**Background**

Clinics, care homes and small offices want to freshen a waiting room through the working day without plumbing or a fitter. They need an ozone-water mist stand: a floor-standing appliance that turns tap water into ozone water and blows it into the room as fine mist. We sell to them from a catalogue, so the stand must arrive ready to use and be looked after by reception staff.

**Goals**

- Hold 5 L of tap water and run at least six hours on it, at about 600 ml of mist an hour.
- At least 5 mg/L of ozone in the water that becomes mist.
- Mist leaves at least 1.3 m above the floor, and one person can raise the outlet by 80 mm or more without tools.
- One person rolls it about and refills it without tools. Scale can be cleaned out with hand tools.
- Build cost of 120,000 yen or less, with tooling spread over three years.

**Constraints**

- 300 a year.
- Stands in a strip 300 mm wide and 450 mm deep, with its wheels turned any way and the cord left aside. 9 kg or less when dry.
- Doesn't tip at 10 degrees (IEC 60335-1), at any water level and outlet height.
- Runs from a 100 V two-blade outlet (JIS C 8303) without earth, at 90 W or less. Leaked water must not reach mains parts.
- Stops making ozone before the room's air reaches 0.1 ppm.
- We are a small appliance maker with sheet-metal and machining benches. Moulds are bought in, and one person assembles each stand.

# The design

**What the narrow strip does to a tall stand**

The strip is 300 mm wide and the mist leaves above 1.3 m, so sideways tipping governs the layout. Four castors stand at about ±107 mm. Turned inward, their 10 mm trail brings the tipping line to about 96.5 mm from the centre. For 10 degrees the centre of mass must stay below 96.5/tan 10° = 547 mm, with the tank empty and the head raised. Every kilogram goes low, and everything above the base must be light.

**Where the water goes**

A tank in the head would need no pump. But 5 kg at 1.3 m on an 8.3 kg stand lifts the centre of mass to about 0.75 m, and it tips at 7 degrees. So the tank stands on the base, where filling it steadies the stand.

The mist could also be made in the base and blown up the pole. It would settle on a metre of cold wall and wet the sliding joint. I pump water up instead and make the mist just below the outlet.

The lift is 1.2 m, or 0.12 bar. A peristaltic pump suits this: its squeezed tube holds the column when it stops. It gives 60 ml/min to fill the chamber, then runs one second in four: 15 ml/min against 10 of mist. The lift takes only 0.012 W. The rated 0.12 N·m at 100 rpm gives 1.3 W, nearly all of it for squeezing the tube.

**A base that is its own ballast**

The base is a 4 mm steel plate inside a U of 16 x 3.5 mm steel tube, about 2.2 and 0.9 kg. A thinner tube would give up some of the margin against tipping, and the castors' loads go in through its wall. The castors screw into M8 bosses welded into the tube, the widest place available. Plate and tube are cut, bent, drilled and welded in a jig.

**Pole and slide**

The stand tips before anyone can bend the pole hard: 13.3 kg x 9.81 x 0.19 m at most stays under 25 N·m at its foot, fore and aft. A 42 x 1.5 mm aluminium tube sees 13 MPa there, where welded 6061 yields at about 100, and about 21 MPa beside the hose port. It weighs 0.5 kg; the same tube in steel would weigh 1.5 kg.

A gas spring would balance the head, but the head weighs only about 20 N, and the spring would fill the bore that the hoses need. So the head lifts by hand. Its turned neck has a 190 mm spigot, guided by an acetal bush in the pole's mouth and an acetal ring at the spigot's foot. Raised by 90 mm, 99 mm stays in the pole. Bush and ring each have 0.25 mm of play a side, counting their inner and outer fits. Over 87 mm that lets the head's top move about 3.5 mm each way.

The knob's tip clamps in a groove of the spigot. A torque of 0.5 N·m on M5 gives about 500 N, and at a friction of 0.15 the tip alone holds 75 N. An M3 screw in the same groove stops the slide at 90 mm even with the knob loose. A greased O-ring slows an unclamped head.

**Making ozone in the water**

A corona generator makes ozone as a gas, which must then be dissolved, and any surplus escapes. An electrolytic cell makes it in the feed. At 0.22 A and an assumed 10 % efficiency it gives 6.5 mg/h; in 0.9 L/h that is 7 mg/L. The anode is bought diamond-coated niobium and the cathode 316 steel. Body and cap are milled PVC, and four M3 bolts with nuts clamp the stack, so no plastic thread carries that load.

**Mist, air and heat in the head**

Two 20 mm discs at 1.7 MHz sit under the chamber. An overflow sets the water above them at about 33 to 35 mm, and the surplus falls back to the tank. A radial blower on the chamber's lid blows air over the water and up a chimney to the mouth. A PVC angle shields the blower from the fountains.

A 2 mm aluminium bulkhead stands between mist and boards. The chamber is before it. The boards hang behind, above the cell, so a leak there runs away from them. The bulkhead also cools the disc drivers' transistors.

**Processes at 300 a year**

Three years mean 900 sets. Printing needs no mould, but at that number moulds for the ABS shells and the ASA chamber should cost less. They ask for 2 mm walls and draft, which the head's leaning sides mostly provide. The upper shell is split on its centre plane because no single core could leave its bent chimney. The lower cover is 418 mm high with hollows for the hands, so it is rotomoulded in HDPE in a cheap two-part tool. Frames are cut and folded, and round pieces turned.

**Mains, cable and hoses**

With no earth and with water close by, the supply is a bought, potted, class II unit with its own unbroken cord. It gives 24 V at 3.75 A. The stand draws 2.6 A, of which the discs take 1.94 A.

One five-core cable and two hoses climb the pole. In the pole each makes at least four turns at 14.5 mm radius over 370 mm: √(370² + 364²) − 370 gives about 150 mm of slack for the 90 mm stroke. In the neck the 8 mm return hose reaches 14 mm from the axis, inside a radius of 14.5.

Bought as well are the 5 L can with its screw ring, the pump, the blower, the castors and the controls.

**Building and servicing it**

Base, pole and neck are welded and coated first. Supply and pump go on as one chassis. The head is built, leak-tested and run on the bench, then let down into the pole, which at about 2 kg one person can do; key screw, knob, plug and hose clips follow. Tank, cap, cover and mains plug come last.

To refill, lift off the cover and unscrew the cap's ring. To descale, drain the chamber with a coin, then undo five screws for the top and upper shell and four for the lid. The cell scales too: four more screws free the rear cover, two the cell, and its four bolts open it. A disc is changed from below once the lower shell is off.

**Check against the brief**

- Water and running time: 5 L, of which about 4.5 L is usable; at 600 ml/h that is 7.5 hours, so the water lasts. Six hours of mist stay open: the rate is to be tested, as are the drivers on real discs, and ozone in a closed room will pause the mist. The smallest room and air change that avoid this must be worked out, and the buyer asked whether they suit.
- Ozone in water: 7 mg/L leaves the cell by estimate. Decay in the chamber and loss to the blower's air aren't counted, so 5 mg/L in the mist isn't shown; to be tested in the chamber. If it falls short, the cell needs a larger anode, as this one takes only 0.25 A.
- Outlet: 1.46 m at its lowest, raised by 90 mm without tools. Met.
- Rolling, refilling and descaling: castors for 60 kg carry 13.3, cover and ring come off by hand, and chamber and cell open with hand tools. Met.
- Floor strip: 290 x 396 mm with castors and brake pedals turned outward, which leaves 5 mm to each wall. Met.
- Mass: I aimed at 7 kg dry, but my sum by pieces is about 8.3 of the 9 kg allowed. That is an estimate; weighing the first one must settle it.
- Tipping: the worst case is with cover and tank off, the chamber full and the head raised. The centre of mass is then estimated at 492 mm, and atan(96.5/492) = 11.1 degrees. With the cover and an empty tank on it is at 460 mm, which gives 11.8. Both heights are taken with a base 0.3 kg lighter than it is, which errs on the safe side. Castors 15 mm further in on each side would give atan(81.5/492) = 9.4 degrees, which fails. Met by estimate; to be tested.
- Supply: 62 W at 24 V plus about 8 W of losses. Met. No mains joint lies open to a leak. Met.
- Room ozone: a sensor in the intake air stops the cell and the discs at 0.05 ppm, which in a closed room will pause the mist. With the cell alone stopped, water already treated would still leave as mist. The blower runs on, or the sensor would no longer get the room's air, and it still carries off gas from the treated water in the chamber. Nothing strips that gas, and the air at the mouth holds more than at the sensor: to be tested. Readings where people breathe near the mouth must stay below 0.1 ppm. I must first work out the mouth's level from the blower's airflow; if it is too high, the blower or the cell's current must change.
- Cost: not costed, so 120,000 yen isn't shown. Bought units, made pieces, labour, and moulds spread over 900 sets must be added up before release.

design.py (build123d, millimetres) builds the pieces and their assembly, and ends with product, the parts list, where each made piece names the folder of its shop programs. Its other words: bodies: what moves as one, the first standing still; joins: how the copies of a body hold; joints: a tree, each at 0 in the pose drawn; after: joints that move first; holds_by: the pair that keeps a setting, or hand, or load; stops: copies that meet at the end of a range; rolls: how it runs on the floor; cables: drawn only; order: each copy with the way it comes from, and how far; show: about six seconds of the product at work; comes_out: pulls right out; along: threaded on before the wire is fixed; beside: lies by the product; carries: the load of its use; yearly: how many are made in a year; spec: the ratings, loads, sizes and flows of such a product; drives: what moves each axis. Part 1 of 4:

FILE: design.py
"""MINanO3 ozone-water mist stand: a castor base with tank, pump and supply, a telescopic pole, and a head with cell, atomisers and blower.

The origin lies on the floor under the pole's axis; the nose points to +x and the control panel to +y.
"""

from functools import cache
from math import cos, pi, radians, sin, sqrt, tan

from build123d import *


# ---------------------------------------------------------------- fasteners and fittings
CLEAR = {3: 3.4, 4: 4.5, 6: 6.6}  # clearance holes by thread, ISO 273 medium
CLINCH = {3: (4.2, 6.3, 1.5), 4: (5.4, 7.9, 2), 6: (8.7, 11, 4)}  # shank, body and height of the clinch nuts
INSERT = {3: (4, 5), 4: (5, 6)}  # diameter and length of the heat-set inserts
PILOT_D, BOSS_D = 2.3, 6.5  # for 2.9 thread-forming screws
BARB = {5: (0.8, 4.5, 8, 4, 4, 14, 2.5), 10: (1, 8, 14, 5, 6, 20, 4)}  # by thread: pitch, its length, hexagon, its height, hose bore, tail, waterway
GROMMET_HOLE, GROMMET_BORE = 12, 8
WASHER_T, SMALL_WASHER_T = 0.8, 0.5  # M4 washers, plain and toothed; M3 washers
FEED_THREAD, RETURN_THREAD = 5, 10  # M5 and M10 x 1
FEED, RETURN, HOSE_CLIP_W = 6, 8, 5  # hoses of 4 and 6 bore, and the width of their clips
SINK_D, LEG_SINK_D = 9, 9.4  # the head of an M4 countersunk screw, ISO 10642, and its countersink
DRILL_POINT = 118
EDGE_BREAK, LEAD_IN = 0.5, 1  # chamfers on turned pieces
PILOT_PLAY = 0.2  # round the pilots that locate pieces for welding

# ---------------------------------------------------------------- base
BASE_L, BASE_W = 380, 230  # so wide that the stand passes 10 degrees with cover and tank off
BASE_REAR = -74
BASE_TOP = 54
BOW_X = BASE_REAR + BASE_L - BASE_W / 2  # centre of the half-round front
RIM_D, RIM_WALL = 16, 3.5  # the castors' loads go in through this wall
RIM_R = (BASE_W - RIM_D) / 2
RIM_PLUG_T = 3
PLATE_T = 4
PLATE_HALF = RIM_R - sqrt((RIM_D / 2) ** 2 - (RIM_D / 2 - PLATE_T) ** 2)  # the plate lies flush between the rim's legs
APRON_HALF = RIM_R - RIM_D / 2 - PILOT_PLAY  # the plate's rear edge is folded down between them
BASE_DRAIN_D = 12  # lets a leak in the pole run out
CASTOR_REAR_X, CASTOR_BOW = -52, 7.5  # all four stand under the rim's centre line; the front pair is so many degrees round the bow
CASTORS = [(x, side * y) for x, y in ((CASTOR_REAR_X, RIM_R), (BOW_X + RIM_R * sin(radians(CASTOR_BOW)), RIM_R * cos(radians(CASTOR_BOW)))) for side in (-1, 1)]
CASTOR_D, CASTOR_W, CASTOR_H, CASTOR_TRAIL = 30, 26, 37, 10
CASTOR_TREAD, CASTOR_PIN, CASTOR_AXLE = 8, 6, 5
CASTOR_THREAD, CASTOR_STEM = 8, 10  # M8 x 10
CASTOR_BOSS_D, CASTOR_BOSS_H, RIM_NOTCH_DEPTH = 13, 9, 7.7  # the boss is let into the rim from below, and stops in the drill's cone; the tap runs out in the rim's bore
RIM_NOTCH_D = CASTOR_BOSS_D + PILOT_PLAY

# ---------------------------------------------------------------- pole
POLE_D, POLE_WALL = 42, 1.5
POLE_TOP = 1026
POLE_L = POLE_TOP - BASE_TOP
FLANGE_W, FLANGE_T, FLANGE_PITCH = 78, 4, 60
KNOB_Z, KNOB_TURN = 1011, -20  # at the rear, turned a little toward the panel's side
KNOB_D, KNOB_H, KNOB_THREAD, KNOB_PITCH, KNOB_L, KNOB_TIP_D = 14, 15, 5, 0.8, 13, 3.5
KNOB_BOSS_D, KNOB_BOSS_H, KNOB_PILOT_D, KNOB_PILOT_L = 11, 6.5, 8, 1
HOSE_PORT_Z, HOSE_PORT_W, HOSE_PORT_H = 405, 26, 56  # the hoses enter the pole here
STROKE = 90
BUSH_D, BUSH_BORE, BUSH_L, BUSH_COLLAR, BUSH_PIN_D = 38.7, 36.2, 38, 1, 6
SPIGOT_D, SPIGOT_L, NECK_BORE, NECK_TOP_BORE, NECK_STEP = 36, 190, 29, 34, 8  # the bore widens above the shoulder
KEY_W, KEY_DEPTH = 4, 2.2  # the groove for the knob's tip and the key screw
KEY_Z, KEY_THREAD, KEY_L = 995, 3, 5  # the key screw pins the bush
RING_D, RING_BORE, RING_L, RING_SLIT = 38.6, 32.7, 16, 3
DRAG_CORD, DRAG_SEAT_D, DRAG_GROOVE = 2.5, 34.6, 3.4  # a greased O-ring on the guide ring slows the unclamped head's fall
RING_SEAT_D, RING_SEAT_L, RING_UP, RING_LAND_D = 32.6, 16.2, 5, 33.8
NECK_Z = POLE_TOP + BUSH_COLLAR
NECK_PILOT_D, NECK_PROUD = 38, 4
NECK_HOLLOW_D, NECK_RAMP, NECK_COLLAR = POLE_D - 2 * POLE_WALL, 4, 3  # between shoulder and deck it is bored to the pole's wall
LANE_R, COIL_R, COIL_Z, COIL_TURNS, COIL_RAMP = 10, 14.5, (455, 825), 4, 0.12  # the spirals of hoses and cable, which stretch with the slide

# ---------------------------------------------------------------- housings on the base: heights from its top
SHEET_T = 1
FOOT_HALF, FOOT_REAR, FOOT_FRONT, FOOT_H, FOOT_SLOPE = 41, -69, 23, 70, 60
FOOT_SCREW_X, FOOT_SCREW_Y, FOOT_FLANGE = (-42, 2), 49, 12
CORD_D, CORD_UP, CORD_Y = 6, 52, 26  # the strain relief's place on the slope
RELIEF_HOLE, RELIEF_FLATS = 11.1, 10
CHASSIS_X, CHASSIS_HALF, CHASSIS_DEPTH, CHASSIS_GAP, CHASSIS_BOX_H, CHASSIS_H = 26, 53, 39, 10, 218, 287
CHASSIS_FOOT, CHASSIS_SCREW_AT = 19, ((40, 61), (60, 67))  # the front screws' heads show under the cover
SUPPLY_L, SUPPLY_W, SUPPLY_H, SUPPLY_PITCH, SUPPLY_Z = 171, 63, 37.5, 162, 128  # a potted unit: no live metal lies open near the water
SUPPLY_LUG, SUPPLY_LUG_T, SUPPLY_BOOT, SUPPLY_CORD_Y = 10, 3, 8, -20
SUPPLY_WINDOW = (40, 110, 10)  # lets air reach its back
MAINS_AT = (CORD_Y, 24)  # the cord's grommet (y, z)
SOCKET_AT, SOCKET_FLANGE = {12: (45, -38), 8: (50, -15)}, 4  # an M12 socket for the head's cable and an M8 socket for the tank's float
SOCKET = {12: (16, 1.5, 19, 19), 8: (11, 1, 14, 13)}  # by size: fixing thread, its pitch, its nut across flats, and the tail
CABLE_PLUG = {12: (19, 8.5, 46.5), 8: (10, 6, 28)}  # by size: diameter, thread's length, and length above the socket
PUMP_X, PUMP_Y, PUMP_Z, PUMP_PITCH = 48, 20, 252, 48
PUMP_D, PUMP_HEAD, PUMP_MOTOR_D, PUMP_MOTOR_L, PUMP_PORTS, PUMP_PORT_H = 38, 20, 25, 50, 22, 36
BRACKET_H, BRACKET_L, BRACKET_FOOT, BRACKET_SCREW_Y, BRACKET_PITCH = 62, 38, 24, 2, 44

# ---------------------------------------------------------------- tank and lower cover
TANK_X, TANK_L, TANK_W, TANK_SHOULDER, TANK_H, TANK_R = 160, 180, 120, 253, 277, 25  # a 5 L can
TANK_NECK_X, TANK_NECK_D, TANK_BORE, TANK_WALL = -48, 60, 48, 1.2  # DIN 61 neck
TANK_THREAD, TANK_PITCH = (-20, -1), 6  # from the neck's lip
TRAY_T, TRAY_H, TRAY_TRIM, TRAY_DRAFT, TRAY_PLAY, TRAY_R = 1.5, 23, 4, 3, 0.8, 4
PEG_X, PEG_D, PEG_H, PEG_DRAFT, PEG_PLAY = -60, 24, 3.5, 15, 0.3  # a peg under the tray sits in a hole of the base plate
TRAY_STOPS, TRAY_STOP_D, TRAY_STOP_H = [(207, side * 67) for side in (-1, 1)], 8, 5  # the tray's front lies between these
CAP_D, CAP_T, CAP_SPIGOT_D, CAP_SPIGOT_L, CAP_PORT_R, CAP_VENT_D = 56, 6, 47, 10, 13, 2.5
CAP_SEAL_T, CAP_SEAL_SET = 2, 1.6  # free and squeezed
CAP_RING_D, CAP_RING_HOLE, CAP_RING_T = 68, 46, 2.5  # the ring turns on the cap, so the hoses don't twist
CAP_PORTS = {"suction": 180, "return": 60, "float": -60, "vent": 0}  # degrees
PICKUP_D, PICKUP_BORE, PICKUP_L, PICKUP_SOCKET_D, PICKUP_SOCKET = 6, 4, 256, 6.1, 7
FLOAT_THREAD = 8
TANK_FLOAT_L, TANK_FLOAT_STUD = 256, 16
CHAMBER_FLOAT_L, CHAMBER_FLOAT_STUD = (32, 62), 10  # one stem carries the low and the high level's float
CAP_THREADS = {"suction": FEED_THREAD, "return": RETURN_THREAD, "float": FLOAT_THREAD}
COVER_Z, COVER_SHOULDER, COVER_H = 62, 259, 418
COVER_REAR, COVER_HALF, COVER_CREASE, COVER_NOSE = 5, 78, 225, 290
COVER_TOP_HALF, COVER_TOP_CREASE, COVER_TOP_NOSE = 35, 91, 100
COVER_WALL, COVER_R, COVER_LEDGE, COVER_LIFT = 3, 6, 10, 380
GRIP_X, GRIP_Z, GRIP_L, GRIP_H, GRIP_DEPTH = 125, 167, 110, 67, 10
POLE_SLOT_W = 46
FOOT_SLOT_W, FOOT_SLOT_H = 88, 68
REST_D, REST_PIN_D, REST_PIN_H, REST_PLAY, REST_ANGLE = 18, 8, 30, 0.5, 30  # the pins stand higher than the tray, and lead the cover past it
REST_TIP_D, REST_TIP_L, REST_CORE, REST_TAP, REST_DRILL = 1.5, 9, 3.3, 8, 11  # the pin's point; core and depths of the M4 thread and its hole

# ---------------------------------------------------------------- head: heights from its underside
HEAD_Z, HEAD_H = 1100, 400
HEAD_HALF, HEAD_CREASE, HEAD_NOSE, HEAD_REAR = 39, 92, 111, -60.5
SIDE_LEAN, CREASE_LEAN, NOSE_LEAN = 4, 18.5, 21.5
HEAD_CORNER, HEAD_BLEND, HEAD_CHAMFER = 10, 10, 22
WALL, TOP_WALL, SHELL_FLOOR, DRAFT, SEAM_GAP = 2, 2, 2.5, 0.6, 0.3
SEAM_X, SEAM_Z = 1, 183
INSIDE_R = 1  # where the mouldings' walls meet
GATE_POCKET_W, GATE_POCKET_L, GATE_POCKET_DEPTH = 20, 1.2, 0.6  # in the rear cover's rim, under the top's gate
LAP, LAP_SKIN, LAP_T, LAP_PLAY = 3, 0.9, 0.8, 0.2  # the half laps behind the seams: width, outer skin, lip and play
JOINT_DEPTH, JOINT_T, JOINT_PLAY = 2, 0.9, 0.1  # the cemented lap between the upper shell's halves
LIP_X, LIP_Z, LIP_W, LIP_SLANT, HOOD_BOW = 222, 360, 11, 43, 26
TOP_SEAM_SLOPE, ROOF_SLOPE, HOOD_SLOPE, ROOF_KINK_X, ROOF_KINK_Z = 7.7, 14, 4, 139, 395
TOP_LEAN = 1  # the top's sides lean in, so that it leaves its mould
TOP_R = 3
GRILLE_X, GRILLE_SLOTS, GRILLE_PITCH, GRILLE_SLOT_W = (-20, 112), 16, 7, 3.6
GRILLE_RIB_X, GRILLE_RIB_T, GRILLE_RIB_H = (26, 70), 1.5, 3
TOP_SCREW_X, TOP_SCREW_Z, TAIL_SCREW_Z = 123, 366, 333
CHEEK_X, TONGUE_W = 114, 14  # they carry the top's screws
PANEL_Y, PANEL_TOP, PANEL_X = 46, 189, -34
LAMP_Z, BUTTON_Z, DIAL_Z = 164, 143, 119
BUTTON_BEZEL, BUTTON_CAP, BUTTON_STROKE = (21, 16, 7), (18, 12, 10), 2.5
LAMP_D, BUTTON_D, DIAL_BUSH_D = 8, 12, 7
CHIMNEY_FOOT_X, CHIMNEY_KNEE, CHIMNEY_TOP_X = 104, (134, 342), 178
CHIMNEY_BLEND = 20  # at both ends of its bend
HOOD_STEP_X, HOOD_STEP_LEAN = 175, 5  # the bend's back ends in a low step, on which the mould's halves shut
SPOUT_X, SPOUT_D, SPOUT_Z, SKIRT_Z = 134, 40, 159, 178
FUNNEL_FALL = 4  # of the chimney's floor, toward the spout
SPOUT_WALL, SPOUT_TIP_D, SPOUT_LEAD = 3, 38.4, 2.5  # its coned end finds the lid's bore and opens the O-ring
SHELL_SCREWS = [(31, -25), (31, 25), (78, 0)]
COVER_SCREWS = [(side * y, z) for y, z in ((25, 34), (43, 307)) for side in (-1, 1)]

# ---------------------------------------------------------------- inside the head
DECK_T, DECK_X, DECK_HALF, DECK_CORNER = 6, (-27, 101), 33, 12
DECK_TOP = SHELL_FLOOR + DECK_T
BULKHEAD_X, BULKHEAD_T, BULKHEAD_H, BULKHEAD_FLANGE, BULKHEAD_TAB, BULKHEAD_GAP = 24, 2, 320, 16, 10, 4.5
BULKHEAD_FRONT = BULKHEAD_X + BULKHEAD_T
DECK_SCREWS = [(x, side * y) for x, y in ((34.5, 12), (12, 26)) for side in (-1, 1)]
LUG_X, LUG_Y, LUG_W, LUG_T = 12, 43, 22, 3  # the upper shell's lugs
POST_L, POST_STUD, LEG_L, LEG_STUD, POST_DEPTH, STANDOFF_L = 80, 6, 20, 8, 10, 8
LEGS = [(x, side * y) for x, y in ((42, 25), (94, 22)) for side in (-1, 1)]  # the chamber's
HATCH, HATCH_AT, DRIVER_HOLE = (28, 19, 4), (72, 19.5), 7  # a screwdriver reaches the discs' retainers through the deck
CHAMBER_RIM, CHAMBER_WALL, SEAT_H, CHAMBER_DRAFT = 162, 2, 7, 1
CHAMBER_FLOOR, CHAMBER_FLANGE, PORT_PAD, SEAT_WALL = 3, 3, 5.5, 2.5
CHAMBER_Z = DECK_TOP + BULKHEAD_T + LEG_L + SEAT_H
CHAMBER_REAR, CHAMBER_HALF, CHAMBER_CREASE, CHAMBER_NOSE, CHAMBER_R = 32, 35, 100, 117, 6
RIM_REAR, RIM_HALF, RIM_CREASE, RIM_NOSE = 27, 46.5, 143, 169  # the chamber's flange and its lid
DISC_X, DISC_D, DISC_SEAL_D, DISC_OPEN_D = (54, 90), 20, 25, 16
RETAINER_R, RETAINER_T, RETAINER_D = 17, 3, 28
FLOAT_AT, DRAIN_AT, DRAIN_D, DRAIN_BORE = (72, 22), (72, -21), 13, 6
DRAIN_THREAD, DRAIN_CORE, DRAIN_TAP, DRAIN_PLUG_L, DRAIN_HEAD = 8, 6.8, 16, 14, 3.5  # a coin turns the plug, whose head is flush with the shell
FLAT_SEAL_D, FLAT_SEAL_T, FLAT_SEAL_SET = 12, 1, 0.8  # for the drain plug and the float switch, free and squeezed
DRAIN_Z = DRAIN_HEAD + FLAT_SEAL_SET
INLET_AT, OVERFLOW_AT, LEADS_AT, BLOWER_LEAD_AT = (15, 49), (0, 71), (0, 24.5), (24, 304)  # (y, z)
CLIP_AT, CLIP_D, CLIP_W, CLIP_T, CLIP_REACH = (-14, 56), 6, 10, 1.2, 11  # a P-clip takes the pull of the cable in the pole
CLIP_SCREW = (CLIP_AT[0] - CLIP_REACH, CLIP_AT[1])
CHAMBER_THREADS = [(INLET_AT, FEED_THREAD), (OVERFLOW_AT, RETURN_THREAD)]
GASKET_T, GASKET_SET, LID_T = 3, 2, 6  # free and squeezed
LID_Z = CHAMBER_RIM + GASKET_SET
LID_BORE, SPOUT_CORD, SPOUT_GROOVE_D, SPOUT_GROOVE_W = 40.6, 2, 43.1, 2.6  # an O-ring 40 x 2 in the lid's bore is squeezed 22 % on the spout
LID_SCREW_X, LID_SCREW_Y = (68, 122), 41.5
LID_SCREWS = [(x, side * LID_SCREW_Y) for x in LID_SCREW_X for side in (-1, 1)]
AIR_PORT_AT, AIR_PORT, AIR_PORT_R = (53, -21), (18, 22), 4
BAFFLE_X, BAFFLE_W, BAFFLE_L, BAFFLE_T, BAFFLE_GROOVE_W, BAFFLE_GROOVE = 70, 64, 30, 3, 3.1, 2  # an angle of 30 x 30 x 3
BLOWER_D, BLOWER_T, BLOWER_OUTLET, BLOWER_DROP, BLOWER_EAR = 72, 30, 30, 40, 30  # a 75 x 30 blower
BLOWER_SEAL_T, BLOWER_SEAL_SET = 3, 2  # free and squeezed
BLOWER_X = AIR_PORT_AT[0] + BLOWER_T / 2  # its back; the intake faces the bulkhead, and cools it
BLOWER_AT = (AIR_PORT_AT[1] + (BLOWER_D - BLOWER_OUTLET) / 2, LID_Z + LID_T + BLOWER_SEAL_SET + BLOWER_DROP)
STAND_T, STAND_W, STAND_FOOT, STAND_WINDOW, STAND_SCREWS = 1.5, 74, 16, 52, [(80, side * 20) for side in (-1, 1)]  # the blower's bracket on the lid
CELL_AT, CELL_W, CELL_H, CELL_R, CELL_PITCH = (-11, 120), 34, 46, 4, (24, 24)
CELL_BODY_T, CELL_BODY_W, CELL_EARS, CELL_GAS_POCKET = 8, 52, [(side * 22, 0) for side in (-1, 1)], 3
CELL_CAP_T, CELL_POCKET, CELL_INLET_Z, CELL_OUTLET_Y = 13, 8, 5, 11
WINDOW_W, WINDOW_H = 6, 30  # so narrow that the electrodes span it without lifting off the membrane
ELECTRODE_T, ELECTRODE_SLOTS, ELECTRODE_SLOT = 0.8, 7, (5, 2)
TAB_W, TAB_Y, TAB_L, TAB_HOLE, TAB_HOLE_BACK = 6.3, 8, 10, 1.7, 4  # 6.3 x 0.8 tabs to IEC 61210
MEMBRANE_T = 0.4  # it is as large as the electrodes, and carries the whole clamp load between them
CELL_GASKET_T, CELL_GASKET_SET, CELL_LAND = 2, 1.6, 4  # free, squeezed with about 420 N, and its width
CELL_SEAT, CELL_SEAT_PLAY = 0.5, 0.5  # the gaskets' seats in body and cap: depth, and room to spread
SLEEVE_D, SLEEVE_L, SLEEVE_PLAY = 6, 8, 0.1  # four sleeves locate the layers, insulate the bolts and limit the squeeze
CELL_STACK = 2 * (CELL_GASKET_SET - CELL_SEAT + ELECTRODE_T) + MEMBRANE_T  # from body to cap
CELL_WINDOW, BOARD_WINDOW = (33, 33, 3), (70, 54, 8)  # in the bulkhead: for the cell's nuts, and for the air behind the main board
BOARD_T, BOARD_R, BOARD_EDGE, BOARD_HOLE = 1.6, 2, 4, 3.2
MAIN_BOARD, MAIN_AT = (90, 72), (0, 263)
DRIVER_BOARD, DRIVER_AT = (40, 48), [(21, 200), (-21, 200)]
MAIN_SOCKETS = {  # JST sockets on the boards
    "head cable": (25, -28), "cell": (9, -28), "driver 1": (-2.5, -28), "driver 2": (-17, -28),
    "chamber floats": (-38, -20.5), "dial": (-38, -7.5), "button": (-38, 5.5), "lamp": (-38, 17.5), "blower": (0, 29),
}
VH_PITCH = 3.96  # JST VH, whose contacts take 0.33 to 1.25 mm2, for the head's cable and the supply; the loads have XH, the head's floats and controls PH
DRIVER_SOCKETS = {"disc": (0, -18.5), "main": (0, 18.5)}
FET_AT, FET_REACH, FET_PITCH, FET_HOLE, FET_TAB = (-13, -1), 15.8, 2.54, 1.2, 2.6  # a TO-220F lies under each driver board, screwed to the bulkhead
NTC_LUG_T, NTC_REACH, NTC_PITCH, NTC_HOLE = 0.3, 11, 2.54, 0.8  # a thermistor's ring lug lies under that screw
JUNCTION_BOARD, JUNCTION_AT = (24, 46), (-43, 242)  # on the chassis, under the shelf
JUNCTION_SOCKETS = {"head": (5.5, -4), "supply": (-5.5, -10), "float": (-6, 0.5), "pump": (-6, 10.5)}

X, Y, Z = Vector(1, 0, 0), Vector(0, 1, 0), Vector(0, 0, 1)
UP = (Align.CENTER, Align.CENTER, Align.MIN)
DOWN = (Align.CENTER, Align.CENTER, Align.MAX)
FAR = 600  # beyond every piece


# ================================================================ shared features
def slope(degrees):
    return tan(radians(degrees))


def polar(r, degrees, centre=(0, 0)):
    return (centre[0] + r * cos(radians(degrees)), centre[1] + r * sin(radians(degrees)))


def grid(x, y, centre=(0, 0)):
    """The four corners of a rectangle."""
    return [(centre[0] + i * x / 2, centre[1] + j * y / 2) for i in (-1, 1) for j in (-1, 1)]


def at(point, way=Z, x_dir=None):
    """A place whose z axis points that way."""
    return Plane(point, x_dir=x_dir, z_dir=way).location


def bow_radius(half, bow):
    return (half**2 + bow**2) / (2 * bow)


def d_plan(z, rear, half, crease, nose, inset=0, lean=0, corner=0, blend=0):
    """A level section with flat sides and a round nose, drawn in by inset; lean is the nose's, in degrees."""
    r = bow_radius(half, nose - crease)
    centre, r, half, rear = nose - r, r - inset / cos(radians(lean)), half - inset, rear + inset
    crease = centre + sqrt(r**2 - half**2)
    with BuildSketch(Plane.XY.offset(z)) as plan:
        with BuildLine():
            Polyline((crease, half), (rear, half), (rear, -half), (crease, -half))
            ThreePointArc((crease, -half), (centre + r, 0), (crease, half))
        make_face()
        if blend:
            fillet(plan.vertices().filter_by_position(Axis.X, crease - 0.1, crease + 0.1), blend - inset)
        if corner:
            fillet(plan.vertices().group_by(Axis.X)[0], corner - inset)
    return plan.sketch


def between(*sections):
    with BuildPart() as body:
        loft(sections, ruled=True)
    return body.part


def across(*points):
    """A side outline (x, z), carried right across the product."""
    with BuildPart() as prism:
        with BuildSketch(Plane.XZ):
            Polygon(*points, align=None)
        extrude(amount=FAR / 4, both=True)
    return prism.part


def drawn(sketch, way, depth, angle=DRAFT):
    """A sketch, extruded that way with draft: it narrows as it goes."""
    with BuildPart() as prism:
        extrude(sketch, amount=depth, dir=way)
        draft([f for f in prism.faces() if abs(f.normal_at().dot(way)) < 0.5], Plane(sketch.faces()[0].center(), z_dir=way), angle)
    return prism.part


def edges_on(body, plane):
    """The edges that lie in a plane."""
    return body.edges().filter_by(lambda e: all(abs(plane.to_local_coords(e @ u).Z) < 0.01 for u in (0, 0.5, 1)))


def flange(plane, start, end, angle, length, t=SHEET_T, neck=None):
    """A flange left of the edge from start to end, with its bend (inside radius t) and a neck behind the edge; and the flange's plane.
    A panel's sheet lies on top of its plane, and a positive angle folds up. The flange's plane has x along the edge and y outward."""
    a, b = (plane.from_local_coords(p) for p in (start, end))
    edge, width = Plane(a, x_dir=b - a, z_dir=plane.z_dir), (b - a).length
    axis = Axis(a + plane.z_dir * (2 * t if angle > 0 else -t), (b - a) if angle > 0 else (a - b))
    leg = Plane(Pos(axis.position) * Location((0, 0, 0), axis.direction, abs(angle)) * Pos(-axis.position) * edge.location)
    with BuildPart() as folded:
        with Locations(edge.location):
            Box(width, neck or 3 * t, t, align=(Align.MIN, Align.MAX, Align.MIN))
        revolve(folded.faces().sort_by(Axis(a, edge.y_dir))[-1], axis, abs(angle))
        with Locations(leg.location):
            Box(width, length, t, align=Align.MIN)
    return folded.part, leg


# ================================================================ lower cover
@cache
def cover_body(inset=0):
    """The lower cover as a solid; with an inset, the room in it."""
    skirt = (COVER_REAR, COVER_HALF, COVER_CREASE, COVER_NOSE)
    fall = inset / (COVER_H - COVER_SHOULDER)  # how far down the taper the room's ceiling lies
    top = [a + fall * (b - a) for a, b in zip((COVER_REAR, COVER_TOP_HALF, COVER_TOP_CREASE, COVER_TOP_NOSE), skirt)]
    with BuildPart() as body:
        add(between(d_plan(inset, *skirt, inset), d_plan(COVER_SHOULDER - inset / 3, *skirt, inset), d_plan(COVER_H - inset, *top, inset, lean=50)))
        fillet(body.edges(), COVER_R - inset)
        for side in (-1, 1):  # grip recesses, which also carry the labels
            with BuildSketch(Plane((GRIP_X, side * (COVER_HALF + 1), GRIP_Z), X, -side * Y)):
                RectangleRounded(GRIP_L + 2 * inset, GRIP_H + 2 * inset, COVER_R + 2 + inset)
            extrude(amount=GRIP_DEPTH + 1 + inset, taper=12, mode=Mode.SUBTRACT)
        floors = [e for e in body.edges() if abs(abs(e.center().Y) - COVER_HALF + GRIP_DEPTH + inset) < 0.01 and abs(e.center().Z - GRIP_Z) < GRIP_H]
        fillet(floors, COVER_WALL / 2 + inset)
    return body.part


def cover_opening():
    """The opening in the cover's floor; the ledge that is left stands on the rests."""
    corner = COVER_LEDGE + REST_PIN_D / 2 + REST_PLAY
    return d_plan(0, COVER_REAR, COVER_HALF, COVER_CREASE, COVER_NOSE, COVER_LEDGE, corner=corner, blend=2 * corner)


def make_lower_cover():
    with BuildPart() as cover:
        add(cover_body())
        add(cover_body(COVER_WALL), mode=Mode.SUBTRACT)
        extrude(cover_opening(), amount=2 * COVER_WALL, both=True, mode=Mode.SUBTRACT)
        with BuildSketch(Plane.YZ):  # room for the foot housing
            RectangleRounded(FOOT_SLOT_W, 2 * FOOT_SLOT_H, COVER_R + 1)
        extrude(amount=COVER_REAR + COVER_LEDGE + 1, mode=Mode.SUBTRACT)
        with Locations((0, 0, COVER_H)):  # the pole fills this slot and the notch in the top
            Box(2 * (COVER_REAR + COVER_R), POLE_SLOT_W, 2 * COVER_H, mode=Mode.SUBTRACT)
            Cylinder(POLE_SLOT_W / 2, 2 * COVER_R, mode=Mode.SUBTRACT)
    return cover.part


# ================================================================ head shells
def head_half(z):
    return HEAD_HALF + z * slope(SIDE_LEAN)


def head_crease(z):
    return HEAD_CREASE + z * slope(CREASE_LEAN)


def head_nose(z):
    return HEAD_NOSE + z * slope(NOSE_LEAN)


def head_rear(z):
    return HEAD_REAR - z * slope(DRAFT)


def seam_x(z):
    """The upright seam between the front shells and the rear cover."""
    return SEAM_X - z * slope(DRAFT)


def top_seam_z(x):
    """The sloping seam under the blue top."""
    return LIP_Z - (LIP_X - x) * slope(TOP_SEAM_SLOPE)


def roof_z(x):
    return ROOF_KINK_Z + (x - ROOF_KINK_X) * slope(ROOF_SLOPE if x < ROOF_KINK_X else HOOD_SLOPE)


@cache
def head_body(inset=0):
    """The head's sides and nose, running out past all seams."""
    return between(*(d_plan(z, 2 * HEAD_REAR, head_half(z), head_crease(z), head_nose(z), inset, NOSE_LEAN, blend=HEAD_BLEND) for z in (-10, HEAD_H + 10)))


def top_side(side):
    """The outer face of the blue top's side, with its origin at the screw."""
    seam = top_seam_z(TOP_SCREW_X)
    along, up = Vector(1, side * slope(TOP_SEAM_SLOPE) * slope(SIDE_LEAN), slope(TOP_SEAM_SLOPE)), Vector(0, -side * slope(TOP_LEAN), 1)
    return Plane(Vector(TOP_SCREW_X, side * head_half(seam), seam) + up * (TOP_SCREW_Z - seam), along, up.cross(along) * side)


def top_back():
    """The outer face of the blue top's back, with its origin at the screw."""
    seam = top_seam_z(HEAD_REAR)
    return Plane((head_rear(seam) + (TAIL_SCREW_Z - seam) * slope(TOP_LEAN), 0, TAIL_SCREW_Z), -Y, Vector(-1, 0, slope(TOP_LEAN)))


@cache
def top_walls(inset=0):
    """All that lies within the blue top's sides and back."""
    with BuildPart() as body:
        with Locations((0, 0, LIP_Z)):
            Box(FAR, FAR / 4, FAR / 4)
        for face in (top_side(-1), top_side(1), top_back()):
            split(bisect_by=face.offset(-inset), keep=Keep.BOTTOM)
        fillet([e for e in body.edges() if e.center().X < 0 and e.length > FAR / 4 - 1], HEAD_CORNER - inset)
    return body.part


@cache
def top_body(inset=0):
    """The blue top as a solid that runs out past its seam and its front."""
    rear, front = 2 * HEAD_REAR, head_nose(HEAD_H)
    with BuildPart() as body:
        add(top_walls(inset))
        add(across(*[(x, roof_z(x) - inset) for x in (front, ROOF_KINK_X, rear)], (rear, 0), (front, 0)), mode=Mode.INTERSECT)
        eaves = [e for e in body.edges() if abs(e.center().Z + inset - roof_z(e.center().X)) < 0.05 and (abs(e.center().Y) > 1 or e.center().X < 0)]
        fillet(eaves, TOP_R - inset)
    return body.part


def behind_mouth(back=0):
    """All that lies behind the outlet's slanted, bowed front."""
    r, wide = bow_radius(head_half(LIP_Z), HOOD_BOW), head_half(HEAD_H) + 2
    tip = lambda z: LIP_X + HOOD_BOW - back - (z - LIP_Z) / slope(LIP_SLANT)
    return between(*(d_plan(z, -FAR / 2, wide, tip(z) - r + sqrt(r**2 - wide**2), tip(z)) for z in (LIP_Z - 70, HEAD_H + 8)))


def side_outline(*runs):
    """An outline on the centre plane. A run is a corner (x, z) or an arc (start, middle, end)."""
    with BuildSketch(Plane.XZ) as outline:
        with BuildLine():
            ends = [(run[0], run[-1]) if len(run) == 3 else (run, run) for run in runs]
            for run, (_, end), (start, _) in zip(runs, ends, ends[1:] + ends[:1]):
                if len(run) == 3:
                    ThreePointArc(*run)
                Line(end, start)
        make_face()
    return outline.sketch


def sideways(*runs):
    """A side outline, drawn from the centre plane toward +y with draft."""
    return drawn(side_outline(*runs), Y, head_half(HEAD_H) + 5)


def within(inset, *outline):
    """A side outline, carried across the head to inset from its sides."""
    with BuildPart() as slab:
        add(head_body(inset))
        add(across(*outline), mode=Mode.INTERSECT)
    return slab.part


# The rear cover laps inside the lower shell, and the upper shell inside both, so that each shell comes off by itself.
LAP_INSET, LAP_LOW, LAP_HIGH, LAP_FRONT = LAP_SKIN + LAP_PLAY, 10, PANEL_TOP + WALL + 1, CHIMNEY_FOOT_X - 3 * TOP_WALL


# Each moulding is a solid blank less the room that the mould's core fills.
def lower_shell_blank():
    with BuildPart() as blank:
        add(head_body())
        add(across((seam_x(0), 0), (FAR, 0), (FAR, SEAM_Z), (seam_x(SEAM_Z), SEAM_Z)), mode=Mode.INTERSECT)
    return blank.part


def lower_shell_room():
    with BuildPart() as room:
        add(head_body(WALL))
        split(bisect_by=Plane.XY.offset(SHELL_FLOOR))
        fillet(edges_on(room, Plane.XY.offset(SHELL_FLOOR)).filter_by(lambda e: e.bounding_box().max.X > 0), INSIDE_R)
        rim, above = SEAM_Z - LAP, SEAM_Z + 1  # the rebates along its back and its rim
        add(within(LAP_SKIN, (HEAD_REAR, LAP_LOW), (SEAM_X + LAP, LAP_LOW), (SEAM_X + LAP + rim * slope(DRAFT), rim), (LAP_FRONT, rim), (LAP_FRONT, above), (HEAD_REAR, above)))
        with BuildSketch(Plane.XY.offset(-1)):
            Circle(POLE_D / 2 + SEAM_GAP)
            with Locations(*SHELL_SCREWS):
                Circle(CLEAR[4] / 2)
            with Locations(DRAIN_AT):
                Circle(DRAIN_D / 2 + 1)
        extrude(amount=SHELL_FLOOR + 2)
    return room.part


def make_lower_shell():
    with BuildPart() as shell:
        add(lower_shell_blank())
        add(lower_shell_room(), mode=Mode.SUBTRACT)
    return shell.part


def funnel_floor(z):
    """The chimney's floor, which falls toward the spout."""
    return Plane((0, 0, z), z_dir=(0, -slope(FUNNEL_FALL), 1))


def hood_z(x):
    """The hood lies just under the blue top's roof."""
    return roof_z(x) - TOP_WALL - SEAM_GAP


def chimney_foot(t, z):
    """A point on the straight run of the chimney's back wall, t behind the face that the mist sees."""
    knee_x, knee_z = CHIMNEY_KNEE
    return (CHIMNEY_FOOT_X - t + (z - SKIRT_Z) * (knee_x - CHIMNEY_FOOT_X) / (knee_z - SKIRT_Z), z)


def chimney_back(t, low):
    """The chimney's back wall, from the hood down to the height low."""
    x, z = CHIMNEY_KNEE
    bend = ((CHIMNEY_TOP_X, hood_z(CHIMNEY_TOP_X) - TOP_WALL + t), (x + 15 - 0.8 * t, z + 33 + 0.6 * t), (x - t, z))
    return [bend, chimney_foot(t, low)]


def upper_room(outline, blends, walls):
    """A room within a side outline, which is blended at these corners; the room's corners along its walls are rounded."""
    with BuildSketch(Plane.XZ) as section:
        add(Plane.XZ.to_local_coords(side_outline(*outline)))
        fillet([section.vertices().sort_by_distance(corner)[0] for corner in blends], CHIMNEY_BLEND)
    with BuildPart() as room:
        add(drawn(section.sketch, Y, head_half(HEAD_H) + 5))
        add(walls, mode=Mode.INTERSECT)
        skin = walls.shell()
        fillet(room.edges().filter_by(lambda e: e.center().Y > 1 and skin.distance_to(e @ 0.5) < 0.01), INSIDE_R)
    return room.part


@cache
def upper_shell_blank():
    """The left half of the upper shell, with the outlet's hood and the spout."""
    front, low = head_nose(HEAD_H), top_seam_z(0) - 10
    with BuildPart() as hood:  # its cheeks lie under the blue top; its front edge is the white lip
        add(sideways((CHEEK_X, low), (front, low), *[(x, hood_z(x)) for x in (front, ROOF_KINK_X, CHEEK_X)]))
        add(top_walls(TOP_WALL + SEAM_GAP), mode=Mode.INTERSECT)
        add(behind_mouth(), mode=Mode.INTERSECT)
    with BuildPart() as blank:
        add(sideways((seam_x(SEAM_Z), SEAM_Z), (front, SEAM_Z), (front, LIP_Z + 0.5), (LIP_X, LIP_Z + 0.5), (seam_x(top_seam_z(0)), top_seam_z(0) + 0.3)))
        add(hood.part)
        add(head_body(), mode=Mode.INTERSECT)
        with BuildPart():  # the lips along its back and its foot
            for (rear, low), (front, high) in (((seam_x(LAP_HIGH) - LAP, LAP_HIGH), (LAP, top_seam_z(0) - LAP)), ((2 * LAP, SEAM_Z - LAP), (LAP_FRONT, SEAM_Z + LAP))):
                add(sideways((rear, low), (front, low), (front, high), (rear, high)))
            add(head_body(LAP_INSET), mode=Mode.INTERSECT)
        with BuildPart() as funnel:  # it drops into the lower shell
            add(within(WALL + SEAM_GAP, (LAP_FRONT, SPOUT_Z), (FAR, SPOUT_Z), (FAR, SEAM_Z + 4), (LAP_FRONT, SEAM_Z + 4)))
            split(bisect_by=funnel_floor(SKIRT_Z))
            with BuildSketch(Plane((SPOUT_X, 0, SPOUT_Z), -Y, -X)):
                high = SEAM_Z - SPOUT_Z + 1
                Polygon((0, 0), (SPOUT_TIP_D / 2, 0), (SPOUT_D / 2, SPOUT_LEAD), (SPOUT_D / 2, high), (0, high), align=None)
            revolve(axis=Axis((SPOUT_X, 0, 0), Z))
            fillet(edges_on(funnel, funnel_floor(SKIRT_Z)).filter_by(GeomType.ELLIPSE), INSIDE_R)
            split(bisect_by=Plane.XZ, keep=Keep.BOTTOM)
    return blank.part


@cache
def upper_shell_room():
    """The mist chimney in front, and the dry room for the blower behind it."""
    front, behind, above = head_nose(HEAD_H) + 5, 2 * HEAD_REAR + 5, HEAD_H + 8
    ledge = SEAM_Z + WALL
    (dry_bend, dry_foot), (wet_bend, wet_foot) = chimney_back(TOP_WALL, SPOUT_Z), chimney_back(0, ledge)
    dry = [(CHIMNEY_TOP_X, above), dry_bend, dry_foot, (behind, SPOUT_Z), (behind, above)], dry_bend[2:]
    wet = [wet_bend, wet_foot, (front, ledge), (front, hood_z(front) - TOP_WALL)], wet_bend[::2]
    with BuildPart() as step:  # the wall steps in where the top overlaps it
        add(across((CHEEK_X, top_seam_z(CHEEK_X) - 3), (front, top_seam_z(front) - 3), (front, above + 1), (CHEEK_X, above + 1)))
        add([upper_room(*shape, top_walls(2 * TOP_WALL + SEAM_GAP)) for shape in (dry, wet)], mode=Mode.SUBTRACT)
    with BuildPart() as room:
        add(upper_room(*dry, head_body(WALL)))
        split(bisect_by=Plane((HOOD_STEP_X, 0, 0), z_dir=(1, slope(HOOD_STEP_LEAN), 0)), keep=Keep.BOTTOM)
        add(upper_room(*wet, head_body(WALL)))
        add(step.part, mode=Mode.SUBTRACT)
        with BuildPart() as funnel:
            add(sideways(chimney_foot(0, ledge + 5), chimney_foot(0, SPOUT_Z), (front, SPOUT_Z), (front, ledge + 5)))
            add(head_body(2 * WALL + SEAM_GAP), mode=Mode.INTERSECT)
            split(bisect_by=funnel_floor(SKIRT_Z + WALL))
            fillet(funnel.edges().filter_by(lambda e: e.center().Y > 1 and e.center().Z < ledge + 4), INSIDE_R)
        with Locations((SPOUT_X, 0, SPOUT_Z - 1)):
            Cylinder(SPOUT_D / 2 - SPOUT_WALL, SEAM_Z - SPOUT_Z + 2, arc_size=180, align=(Align.CENTER, Align.MIN, Align.MIN))
        with BuildSketch(Plane.XZ.offset(-head_half(BULKHEAD_H)), mode=Mode.PRIVATE) as root:  # a forked lug, which the bulkhead's shelf carries
            with Locations((LUG_X, BULKHEAD_H + LUG_T / 2 - 0.1)):
                Rectangle(LUG_W, LUG_T)
        with BuildPart(mode=Mode.SUBTRACT):
            add(drawn(root.sketch, -Y, head_half(BULKHEAD_H) - LUG_Y + 5))
            with Locations((LUG_X, LUG_Y, BULKHEAD_H)):
                Hole(CLEAR[4] / 2, 2 * WALL)
                Box(CLEAR[4], LUG_W, 4 * WALL, align=(Align.CENTER, Align.MAX, Align.CENTER), mode=Mode.SUBTRACT)
        with Locations(top_side(1).offset(-TOP_WALL - 1).location):  # boss for the top's screw
            Cone(BOSS_D / 2 - 0.2, BOSS_D / 2, 7, align=DOWN, mode=Mode.SUBTRACT)
    return room.part


def joint_face(solid):
    """The faces of a half that lie on the centre plane."""
    return [face for face in solid.faces().filter_by(GeomType.PLANE) if face.bounding_box().max.Y < 0.001]


def mist_way(out):
    """The section of chimney, funnel and spout on the centre plane, grown by out."""
    nose = lambda z, inset: (head_nose(z) - (inset - out) / cos(radians(NOSE_LEAN)), z)
    floor, ledge, bore, front = SKIRT_Z + WALL - out, SEAM_Z + WALL - out, SPOUT_D / 2 - SPOUT_WALL + out, head_nose(HEAD_H)
    spout = [(SPOUT_X + side * bore, z) for side, z in ((-1, floor), (-1, SPOUT_Z - 1), (1, SPOUT_Z - 1), (1, floor))]
    funnel_front = [nose(z, 2 * WALL + SEAM_GAP) for z in (floor, ledge)]
    return side_outline(*chimney_back(out, floor), *spout, *funnel_front, nose(ledge, WALL), nose(LIP_Z + 5, WALL), (front, hood_z(front) - TOP_WALL + out))


@cache
def joint_tongue():
    """The left half's tongue, on the wet side of every wall that the halves share."""
    with BuildPart() as tongue:
        extrude(joint_face(upper_shell_blank() - upper_shell_room()), amount=JOINT_DEPTH, dir=-Y)
        extrude(mist_way(JOINT_T), amount=JOINT_DEPTH, dir=-Y, mode=Mode.INTERSECT)
    return tongue.part


@cache
def joint_rebate():
    """The right half's rebate, which takes the tongue and its cement."""
    with BuildPart() as rebate:
        extrude(mist_way(JOINT_T + JOINT_PLAY), amount=JOINT_DEPTH + JOINT_PLAY, dir=-Y)
    return rebate.part


def make_upper_shell_left():
    with BuildPart() as shell:
        add(upper_shell_blank())
        add(upper_shell_room(), mode=Mode.SUBTRACT)
        add(joint_tongue())
        with Locations(top_side(1).location):
            Hole(PILOT_D / 2, 12)
    return shell.part


def make_upper_shell_right():
    with BuildPart() as shell:
        add(upper_shell_blank().mirror(Plane.XZ))
        add(upper_shell_room().mirror(Plane.XZ), mode=Mode.SUBTRACT)
        add(joint_rebate(), mode=Mode.SUBTRACT)
        with Locations(top_side(-1).location):
            Hole(PILOT_D / 2, 12)
    return shell.part


def panel(z=0):
    """The control panel's face, with its origin on the line of the controls."""
    return Plane((PANEL_X, PANEL_Y, z), Vector(-1, -slope(DRAFT), 0), Vector(-slope(DRAFT), 1, 0))


def rear_plan(z, rear, inset):
    """A level section of the rear cover, whose sides draw in toward the back."""
    front = SEAM_X + 5
    half = lambda x: head_half(z) + x * slope(DRAFT) - inset
    with BuildSketch(Plane.XY.offset(z)) as plan:
        Polygon((rear, -half(rear)), (front, -half(front)), (front, half(front)), (rear, half(rear)), align=None)
        fillet(plan.vertices().group_by(Axis.X)[0], HEAD_CORNER - inset)
    return plan.sketch


def rear_floor(inset=0):
    """The rear cover's floor, which rises toward the back."""
    return Plane((SEAM_X, 0, inset), z_dir=(slope(DRAFT), 0, 1))


def rear_body(inset):
    """The rear cover's sides, back and floor, less the recess for the panel."""
    knee = HEAD_CHAMFER + inset * slope(22.5)
    back = lambda z: head_rear(z) + inset
    eased = [(knee - INSIDE_R, back(knee) + INSIDE_R), (knee + INSIDE_R, back(knee + INSIDE_R))]  # the knee's inside
    levels = [(-2, back(knee) + knee + 2), *(eased if inset else [(knee, back(knee))]), (LIP_Z, back(LIP_Z))]
    with BuildPart() as body:
        add(between(*[rear_plan(*level, inset) for level in levels]))
        split(bisect_by=rear_floor(inset))
        with BuildPart(mode=Mode.SUBTRACT):
            front, top = (SEAM_X + 6 if inset else seam_x(PANEL_TOP) - SEAM_GAP - WALL), PANEL_TOP + inset
            add(across((front, HEAD_CHAMFER), (front, top), (front - FAR / 6, top + FAR / 6 * slope(DRAFT)), (front - FAR / 6, HEAD_CHAMFER)))
            split(bisect_by=panel().offset(-inset))
    return body.part


@cache
def rear_cover_blank():
    front = lambda z: seam_x(z) - SEAM_GAP
    rim = lambda x: top_seam_z(x) - SEAM_GAP
    corner = rim(front(rim(0)))
    with BuildPart() as blank:
        add(rear_body(0))
        add(across((front(-5), -5), (front(corner), corner), (-FAR / 6, rim(-FAR / 6)), (-FAR / 6, -5)), mode=Mode.INTERSECT)
        back = head_rear(rim(HEAD_REAR))
        with Locations(Location((back, 0, rim(back)), (0, -TOP_SEAM_SLOPE, 0))):  # room for what is left of the top's gate
            Box(2 * GATE_POCKET_L, GATE_POCKET_W, 2 * GATE_POCKET_DEPTH, mode=Mode.SUBTRACT)
        with BuildPart():  # the lips that lie inside the lower shell
            low, high = LAP_LOW + 1, SEAM_Z - 1
            add(within(LAP_INSET, (front(low) - 1, low), (front(low) + LAP, low), (front(high) + LAP, high), (front(high) - 1, high)))
            add(head_body(LAP_INSET + LAP_T), mode=Mode.SUBTRACT)
        with BuildSketch(top_back().offset(-TOP_WALL - SEAM_GAP), mode=Mode.PRIVATE) as tongue:  # it carries the top's rear screw
            with Locations((0, -TONGUE_W / 2 + 1)):
                Rectangle(TONGUE_W, TONGUE_W + BOSS_D + 2)
        extrude(tongue.sketch, amount=-WALL)
        with Locations(top_back().offset(-TOP_WALL - 1).location):
            Cone(BOSS_D / 2 - 0.2, BOSS_D / 2, 7, align=DOWN)
        with Locations(*[at((BULKHEAD_X - POST_L - WALL, y, z), -X) for y, z in COVER_SCREWS]):  # wells for the screws' heads
            Cone(4.3, 4.5, 8, align=UP, mode=Mode.SUBTRACT)
    return blank.part

@cache
def rear_cover_room():
    with BuildPart() as room:
        add(rear_body(WALL))
        floor = edges_on(room, rear_floor(WALL)).filter_by_position(Axis.X, -FAR, 0)
        over_panel = room.edges().filter_by_position(Axis.Z, PANEL_TOP, LAP_HIGH).filter_by_position(Axis.Y, PANEL_Y, FAR).filter_by_position(Axis.X, -FAR, 0)
        behind_panel = edges_on(room, panel().offset(-WALL)).sort_by(Axis.X)[0]
        fillet([*floor, *over_panel, behind_panel], INSIDE_R)
        Cylinder(POLE_D / 2 + SEAM_GAP, 4 * WALL)
        rear = seam_x(LAP_HIGH) - LAP  # the rebates for the upper shell's lips
        add(within(LAP_SKIN, (rear, LAP_HIGH), (LAP, LAP_HIGH), (LAP, LIP_Z), (rear, LIP_Z)))
        with Locations(top_back().offset(-TOP_WALL - SEAM_GAP - WALL).location * Pos(0, -TONGUE_W / 2 + 1)):  # the tongue stays
            Box(TONGUE_W, TONGUE_W + BOSS_D + 2, 2 * WALL, align=UP, mode=Mode.SUBTRACT)
        with Locations(top_back().offset(-TOP_WALL - 1).location):
            Cone(BOSS_D / 2 - 0.2, BOSS_D / 2, 7, align=DOWN, mode=Mode.SUBTRACT)
        with Locations(*[at((BULKHEAD_X - POST_L, y, z), -X) for y, z in COVER_SCREWS]):  # bosses that bear on the posts
            Cone(6.2, 6.4, 8, align=UP, mode=Mode.SUBTRACT)
            Cylinder(CLEAR[4] / 2, 2 * WALL + 2)
    return room.part


def panel_holes():
    """Place and diameter of the holes for lamp, button and dial."""
    return [(panel(LAMP_Z).origin, LAMP_D + 0.2), (panel(BUTTON_Z).origin, BUTTON_D + 0.2), (panel(DIAL_Z).origin, DIAL_BUSH_D + 0.3)]


def make_rear_cover():
    with BuildPart() as cover:
        add(rear_cover_blank())
        add(rear_cover_room(), mode=Mode.SUBTRACT)
        for point, d in panel_holes():
            with Locations(at(point, panel().z_dir)):
                Hole(d / 2, 2 * WALL)
        with Locations(top_back().location):
            Hole(PILOT_D / 2, 12)
    return cover.part


@cache
def top_blank():
    rear, front = 2 * HEAD_REAR, head_nose(HEAD_H) + 5
    with BuildPart() as blank:
        add(top_body())
        add(across((rear, top_seam_z(rear)), (front, top_seam_z(front)), (front, FAR), (rear, FAR)), mode=Mode.INTERSECT)
        add(behind_mouth(LIP_W), mode=Mode.INTERSECT)
        with BuildPart(mode=Mode.SUBTRACT):  # the grille
            with BuildSketch(Plane.XY.offset(top_seam_z(0))):
                with Locations((sum(GRILLE_X) / 2, 0)):
                    with GridLocations(0, GRILLE_PITCH, 1, GRILLE_SLOTS):
                        SlotOverall(GRILLE_X[1] - GRILLE_X[0], GRILLE_SLOT_W)
            extrude(amount=HEAD_H - top_seam_z(0))
            add(top_body(TOP_WALL), mode=Mode.SUBTRACT)
    return blank.part


@cache
def top_room():
    with BuildPart() as room:
        add(top_body(TOP_WALL))
        for x in GRILLE_RIB_X:  # ribs tie the grille's bars together
            with BuildSketch(Plane((x, 0, roof_z(x))), mode=Mode.PRIVATE) as root:
                Rectangle(GRILLE_RIB_T, FAR / 4)
            add(drawn(root.sketch, -Z, TOP_WALL + GRILLE_RIB_H, 1), mode=Mode.SUBTRACT)
    return room.part


def make_top():
    with BuildPart() as top:
        add(top_blank())
        add(top_room(), mode=Mode.SUBTRACT)
        with Locations(top_side(-1).location, top_side(1).location, top_back().location):
            Hole(CLEAR[3] / 2, 2 * TOP_WALL)
    return top.part


# ================================================================ base and pole
def rest_places():
    """The cover's rests stand in the rear corners of its opening and on its nose."""
    inset = COVER_LEDGE + REST_PIN_D / 2 + REST_PLAY
    r = bow_radius(COVER_HALF, COVER_NOSE - COVER_CREASE)
    return [p for side in (-1, 1) for p in ((COVER_REAR + inset, side * (COVER_HALF - inset)), polar(r - inset, side * REST_ANGLE, (COVER_NOSE - r, 0)))]


FOOT_SCREWS = [(x, side * FOOT_SCREW_Y) for x in FOOT_SCREW_X for side in (-1, 1)]
CHASSIS_SCREWS = [(x, side * y) for x, y in CHASSIS_SCREW_AT for side in (-1, 1)]
BASE_THREADS = FOOT_SCREWS + CHASSIS_SCREWS + TRAY_STOPS


def make_base_plate():
    underside, bend_x = Plane.XY.offset(-PLATE_T), BASE_REAR + 2 * PLATE_T
    with BuildPart() as plate:
        with BuildSketch(underside):
            with Locations((BOW_X, 0)):
                Circle(PLATE_HALF)
                Rectangle(BOW_X - bend_x - PLATE_T, 2 * PLATE_HALF, align=(Align.MAX, Align.CENTER))
        extrude(amount=PLATE_T)
        apron, _ = flange(underside, (bend_x, -APRON_HALF), (bend_x, APRON_HALF), -90, RIM_D - 2 * PLATE_T, PLATE_T)
        add(apron)
        Hole(BASE_DRAIN_D / 2)
        for places, d in (([(TANK_X + PEG_X, 0)], PEG_D + 2 * PEG_PLAY), (grid(FLANGE_PITCH, FLANGE_PITCH), CLEAR[6]), (rest_places(), CLEAR[4])):
            with Locations(*places):
                Hole(d / 2)
        with Locations(*BASE_THREADS):
            Hole(4 / 2)  # M4
    return plate.part


def make_base_rim():
    end = BASE_REAR + RIM_PLUG_T
    with BuildPart() as rim:
        with BuildLine():
            Line((end, -RIM_R), (BOW_X, -RIM_R))
            ThreePointArc((BOW_X, -RIM_R), (BOW_X + RIM_R, 0), (BOW_X, RIM_R))
            Line((BOW_X, RIM_R), (end, RIM_R))
        with BuildSketch(Plane((end, -RIM_R, 0), z_dir=X)):
            Circle(RIM_D / 2)
            Circle(RIM_D / 2 - RIM_WALL, mode=Mode.SUBTRACT)
        sweep()
        with Locations(*[(*p, RIM_NOTCH_DEPTH - RIM_D / 2) for p in CASTORS]):  # drilled notches that locate the castors' bosses
            Cylinder(RIM_NOTCH_D / 2, RIM_D, align=DOWN, mode=Mode.SUBTRACT)
            Cone(RIM_NOTCH_D / 2, 0, RIM_NOTCH_D / 2 / slope(DRILL_POINT / 2), align=UP, mode=Mode.SUBTRACT)
    return rim.part


def make_castor_boss():
    with BuildPart() as boss:
        Cylinder(CASTOR_BOSS_D / 2, CASTOR_BOSS_H, align=UP)
        chamfer(boss.edges().filter_by(GeomType.CIRCLE).sort_by(Axis.Z)[-1], EDGE_BREAK)
        Hole(CASTOR_THREAD / 2)  # M8
    return boss.part


KNOB_SEAT, KEY_SEAT = (Rot(0, 0, KNOB_TURN) * at((-POLE_D / 2, 0, z), -X) for z in (KNOB_Z, KEY_Z))


def make_pole():
    with BuildPart() as pole:
        Cylinder(POLE_D / 2, POLE_L, align=UP)
        Hole(POLE_D / 2 - POLE_WALL)
        with BuildSketch(Plane((0, 0, HOSE_PORT_Z - BASE_TOP), Z, X)):
            SlotOverall(HOSE_PORT_H, HOSE_PORT_W)
        extrude(amount=POLE_D, mode=Mode.SUBTRACT)
        with Locations(Pos(0, 0, -BASE_TOP) * KNOB_SEAT):
            Hole((KNOB_PILOT_D + PILOT_PLAY) / 2, POLE_D / 4)
        with Locations(Pos(0, 0, -BASE_TOP) * KEY_SEAT):
            Hole(KEY_THREAD / 2, POLE_D / 4)  # M3
    return pole.part


def make_pole_flange():
    with BuildPart() as plate:
        with BuildSketch():
            RectangleRounded(FLANGE_W, FLANGE_W, (FLANGE_W - FLANGE_PITCH) / 2)
        extrude(amount=FLANGE_T)
        Hole(POLE_D / 2 + 0.2)
        with GridLocations(FLANGE_PITCH, FLANGE_PITCH, 2, 2):
            Hole(CLINCH[6][0] / 2)
    return plate.part


def make_knob_boss():
    with BuildPart() as boss:
        Cylinder(KNOB_BOSS_D / 2, KNOB_BOSS_H, align=UP)
        Cylinder(KNOB_PILOT_D / 2, KNOB_PILOT_L, align=DOWN)
        Hole(KNOB_THREAD / 2)  # M5
    return boss.part


BUSH_HOLES = [(at((-BUSH_D / 2, 0, z - POLE_TOP), -X), d) for z, d in ((KNOB_Z, BUSH_PIN_D), (KEY_Z, CLEAR[KEY_THREAD]))]


def make_pole_bush():
    with BuildPart() as bush:
        Cylinder(POLE_D / 2, BUSH_COLLAR, align=UP)
        Cylinder(BUSH_D / 2, BUSH_L, align=DOWN)
        chamfer(bush.edges().filter_by(GeomType.CIRCLE).sort_by(Axis.Z)[0], EDGE_BREAK)
        Hole(BUSH_BORE / 2)
        for place, d in BUSH_HOLES:  # for the knob and the key screw
            with Locations(place):
                Hole(d / 2, BUSH_D / 4)
    return bush.part


NECK_L = HEAD_Z + SHELL_FLOOR - NECK_Z  # from its shoulder to the deck
NECK_HOLLOW = [(NECK_TOP_BORE, NECK_L - NECK_COLLAR), (NECK_HOLLOW_D, NECK_L - NECK_COLLAR - NECK_RAMP), (NECK_HOLLOW_D, NECK_STEP + NECK_RAMP), (NECK_TOP_BORE, NECK_STEP)]  # (diameter, z)
KEY_ENDS = (KEY_Z - NECK_Z - STROKE + (KEY_W - KEY_THREAD) / 2, KNOB_Z - NECK_Z + 1)  # the lower end is the slide's upper stop


def make_neck():
    with BuildPart() as neck:
        Cylinder(POLE_D / 2, NECK_L, align=UP)
        Cylinder(NECK_PILOT_D / 2, NECK_L + DECK_T + NECK_PROUD, align=UP)
        Cylinder(SPIGOT_D / 2, SPIGOT_L - RING_UP - RING_SEAT_L / 2, align=DOWN)
        Cylinder(RING_LAND_D / 2, SPIGOT_L, align=DOWN)  # the guide ring springs over this land
        Hole(NECK_BORE / 2)
        with Locations((0, 0, NECK_STEP)):
            Cylinder(NECK_TOP_BORE / 2, 2 * NECK_L, align=UP, mode=Mode.SUBTRACT)
            Cone(NECK_BORE / 2, NECK_TOP_BORE / 2, NECK_TOP_BORE - NECK_BORE, align=DOWN, mode=Mode.SUBTRACT)
        with BuildSketch(Plane.XZ):
            Polygon(*[(d / 2, z) for d, z in NECK_HOLLOW], align=None)
        revolve(axis=Axis.Z, mode=Mode.SUBTRACT)
        for end, size in ((0, LEAD_IN), (-1, EDGE_BREAK)):
            chamfer(neck.faces().sort_by(Axis.Z)[end].edges(), size)
        with BuildSketch(Plane.XY.offset(RING_UP - SPIGOT_L)):  # the guide ring's seat
            Circle(POLE_D / 2)
            Circle(RING_SEAT_D / 2, mode=Mode.SUBTRACT)
        extrude(amount=RING_SEAT_L, mode=Mode.SUBTRACT)
        with BuildSketch(Plane((KEY_DEPTH - SPIGOT_D / 2, 0, sum(KEY_ENDS) / 2), Z, -X)):
            SlotCenterToCenter(KEY_ENDS[1] - KEY_ENDS[0], KEY_W)
        extrude(amount=2 * KEY_DEPTH, mode=Mode.SUBTRACT)
    return neck.part


def make_guide_ring():
    with BuildPart() as ring:
        Cylinder(RING_D / 2, RING_L, align=UP)
        chamfer(ring.edges().filter_by(GeomType.CIRCLE), EDGE_BREAK)
        Hole(RING_BORE / 2)
        with BuildSketch(Plane.XY.offset(RING_L / 2)):  # the drag ring's groove
            Circle(RING_D / 2)
            Circle(DRAG_SEAT_D / 2, mode=Mode.SUBTRACT)
        extrude(amount=DRAG_GROOVE / 2, both=True, mode=Mode.SUBTRACT)
        with Locations((RING_D / 2, 0)):  # slit, so that it springs into its seat
            Box(RING_D / 2, RING_SLIT, RING_L, align=UP, mode=Mode.SUBTRACT)
    return ring.part


# ================================================================ housings on the base
def foot_slope():
    """The outer face of the foot housing's slope; y runs up it."""
    return Plane((FOOT_REAR, 0, 0), -Y, (-sin(radians(FOOT_SLOPE)), 0, cos(radians(FOOT_SLOPE))))


def seen_on(plane, *points):
    return [tuple(plane.to_local_coords(Vector(p)))[:2] for p in points]
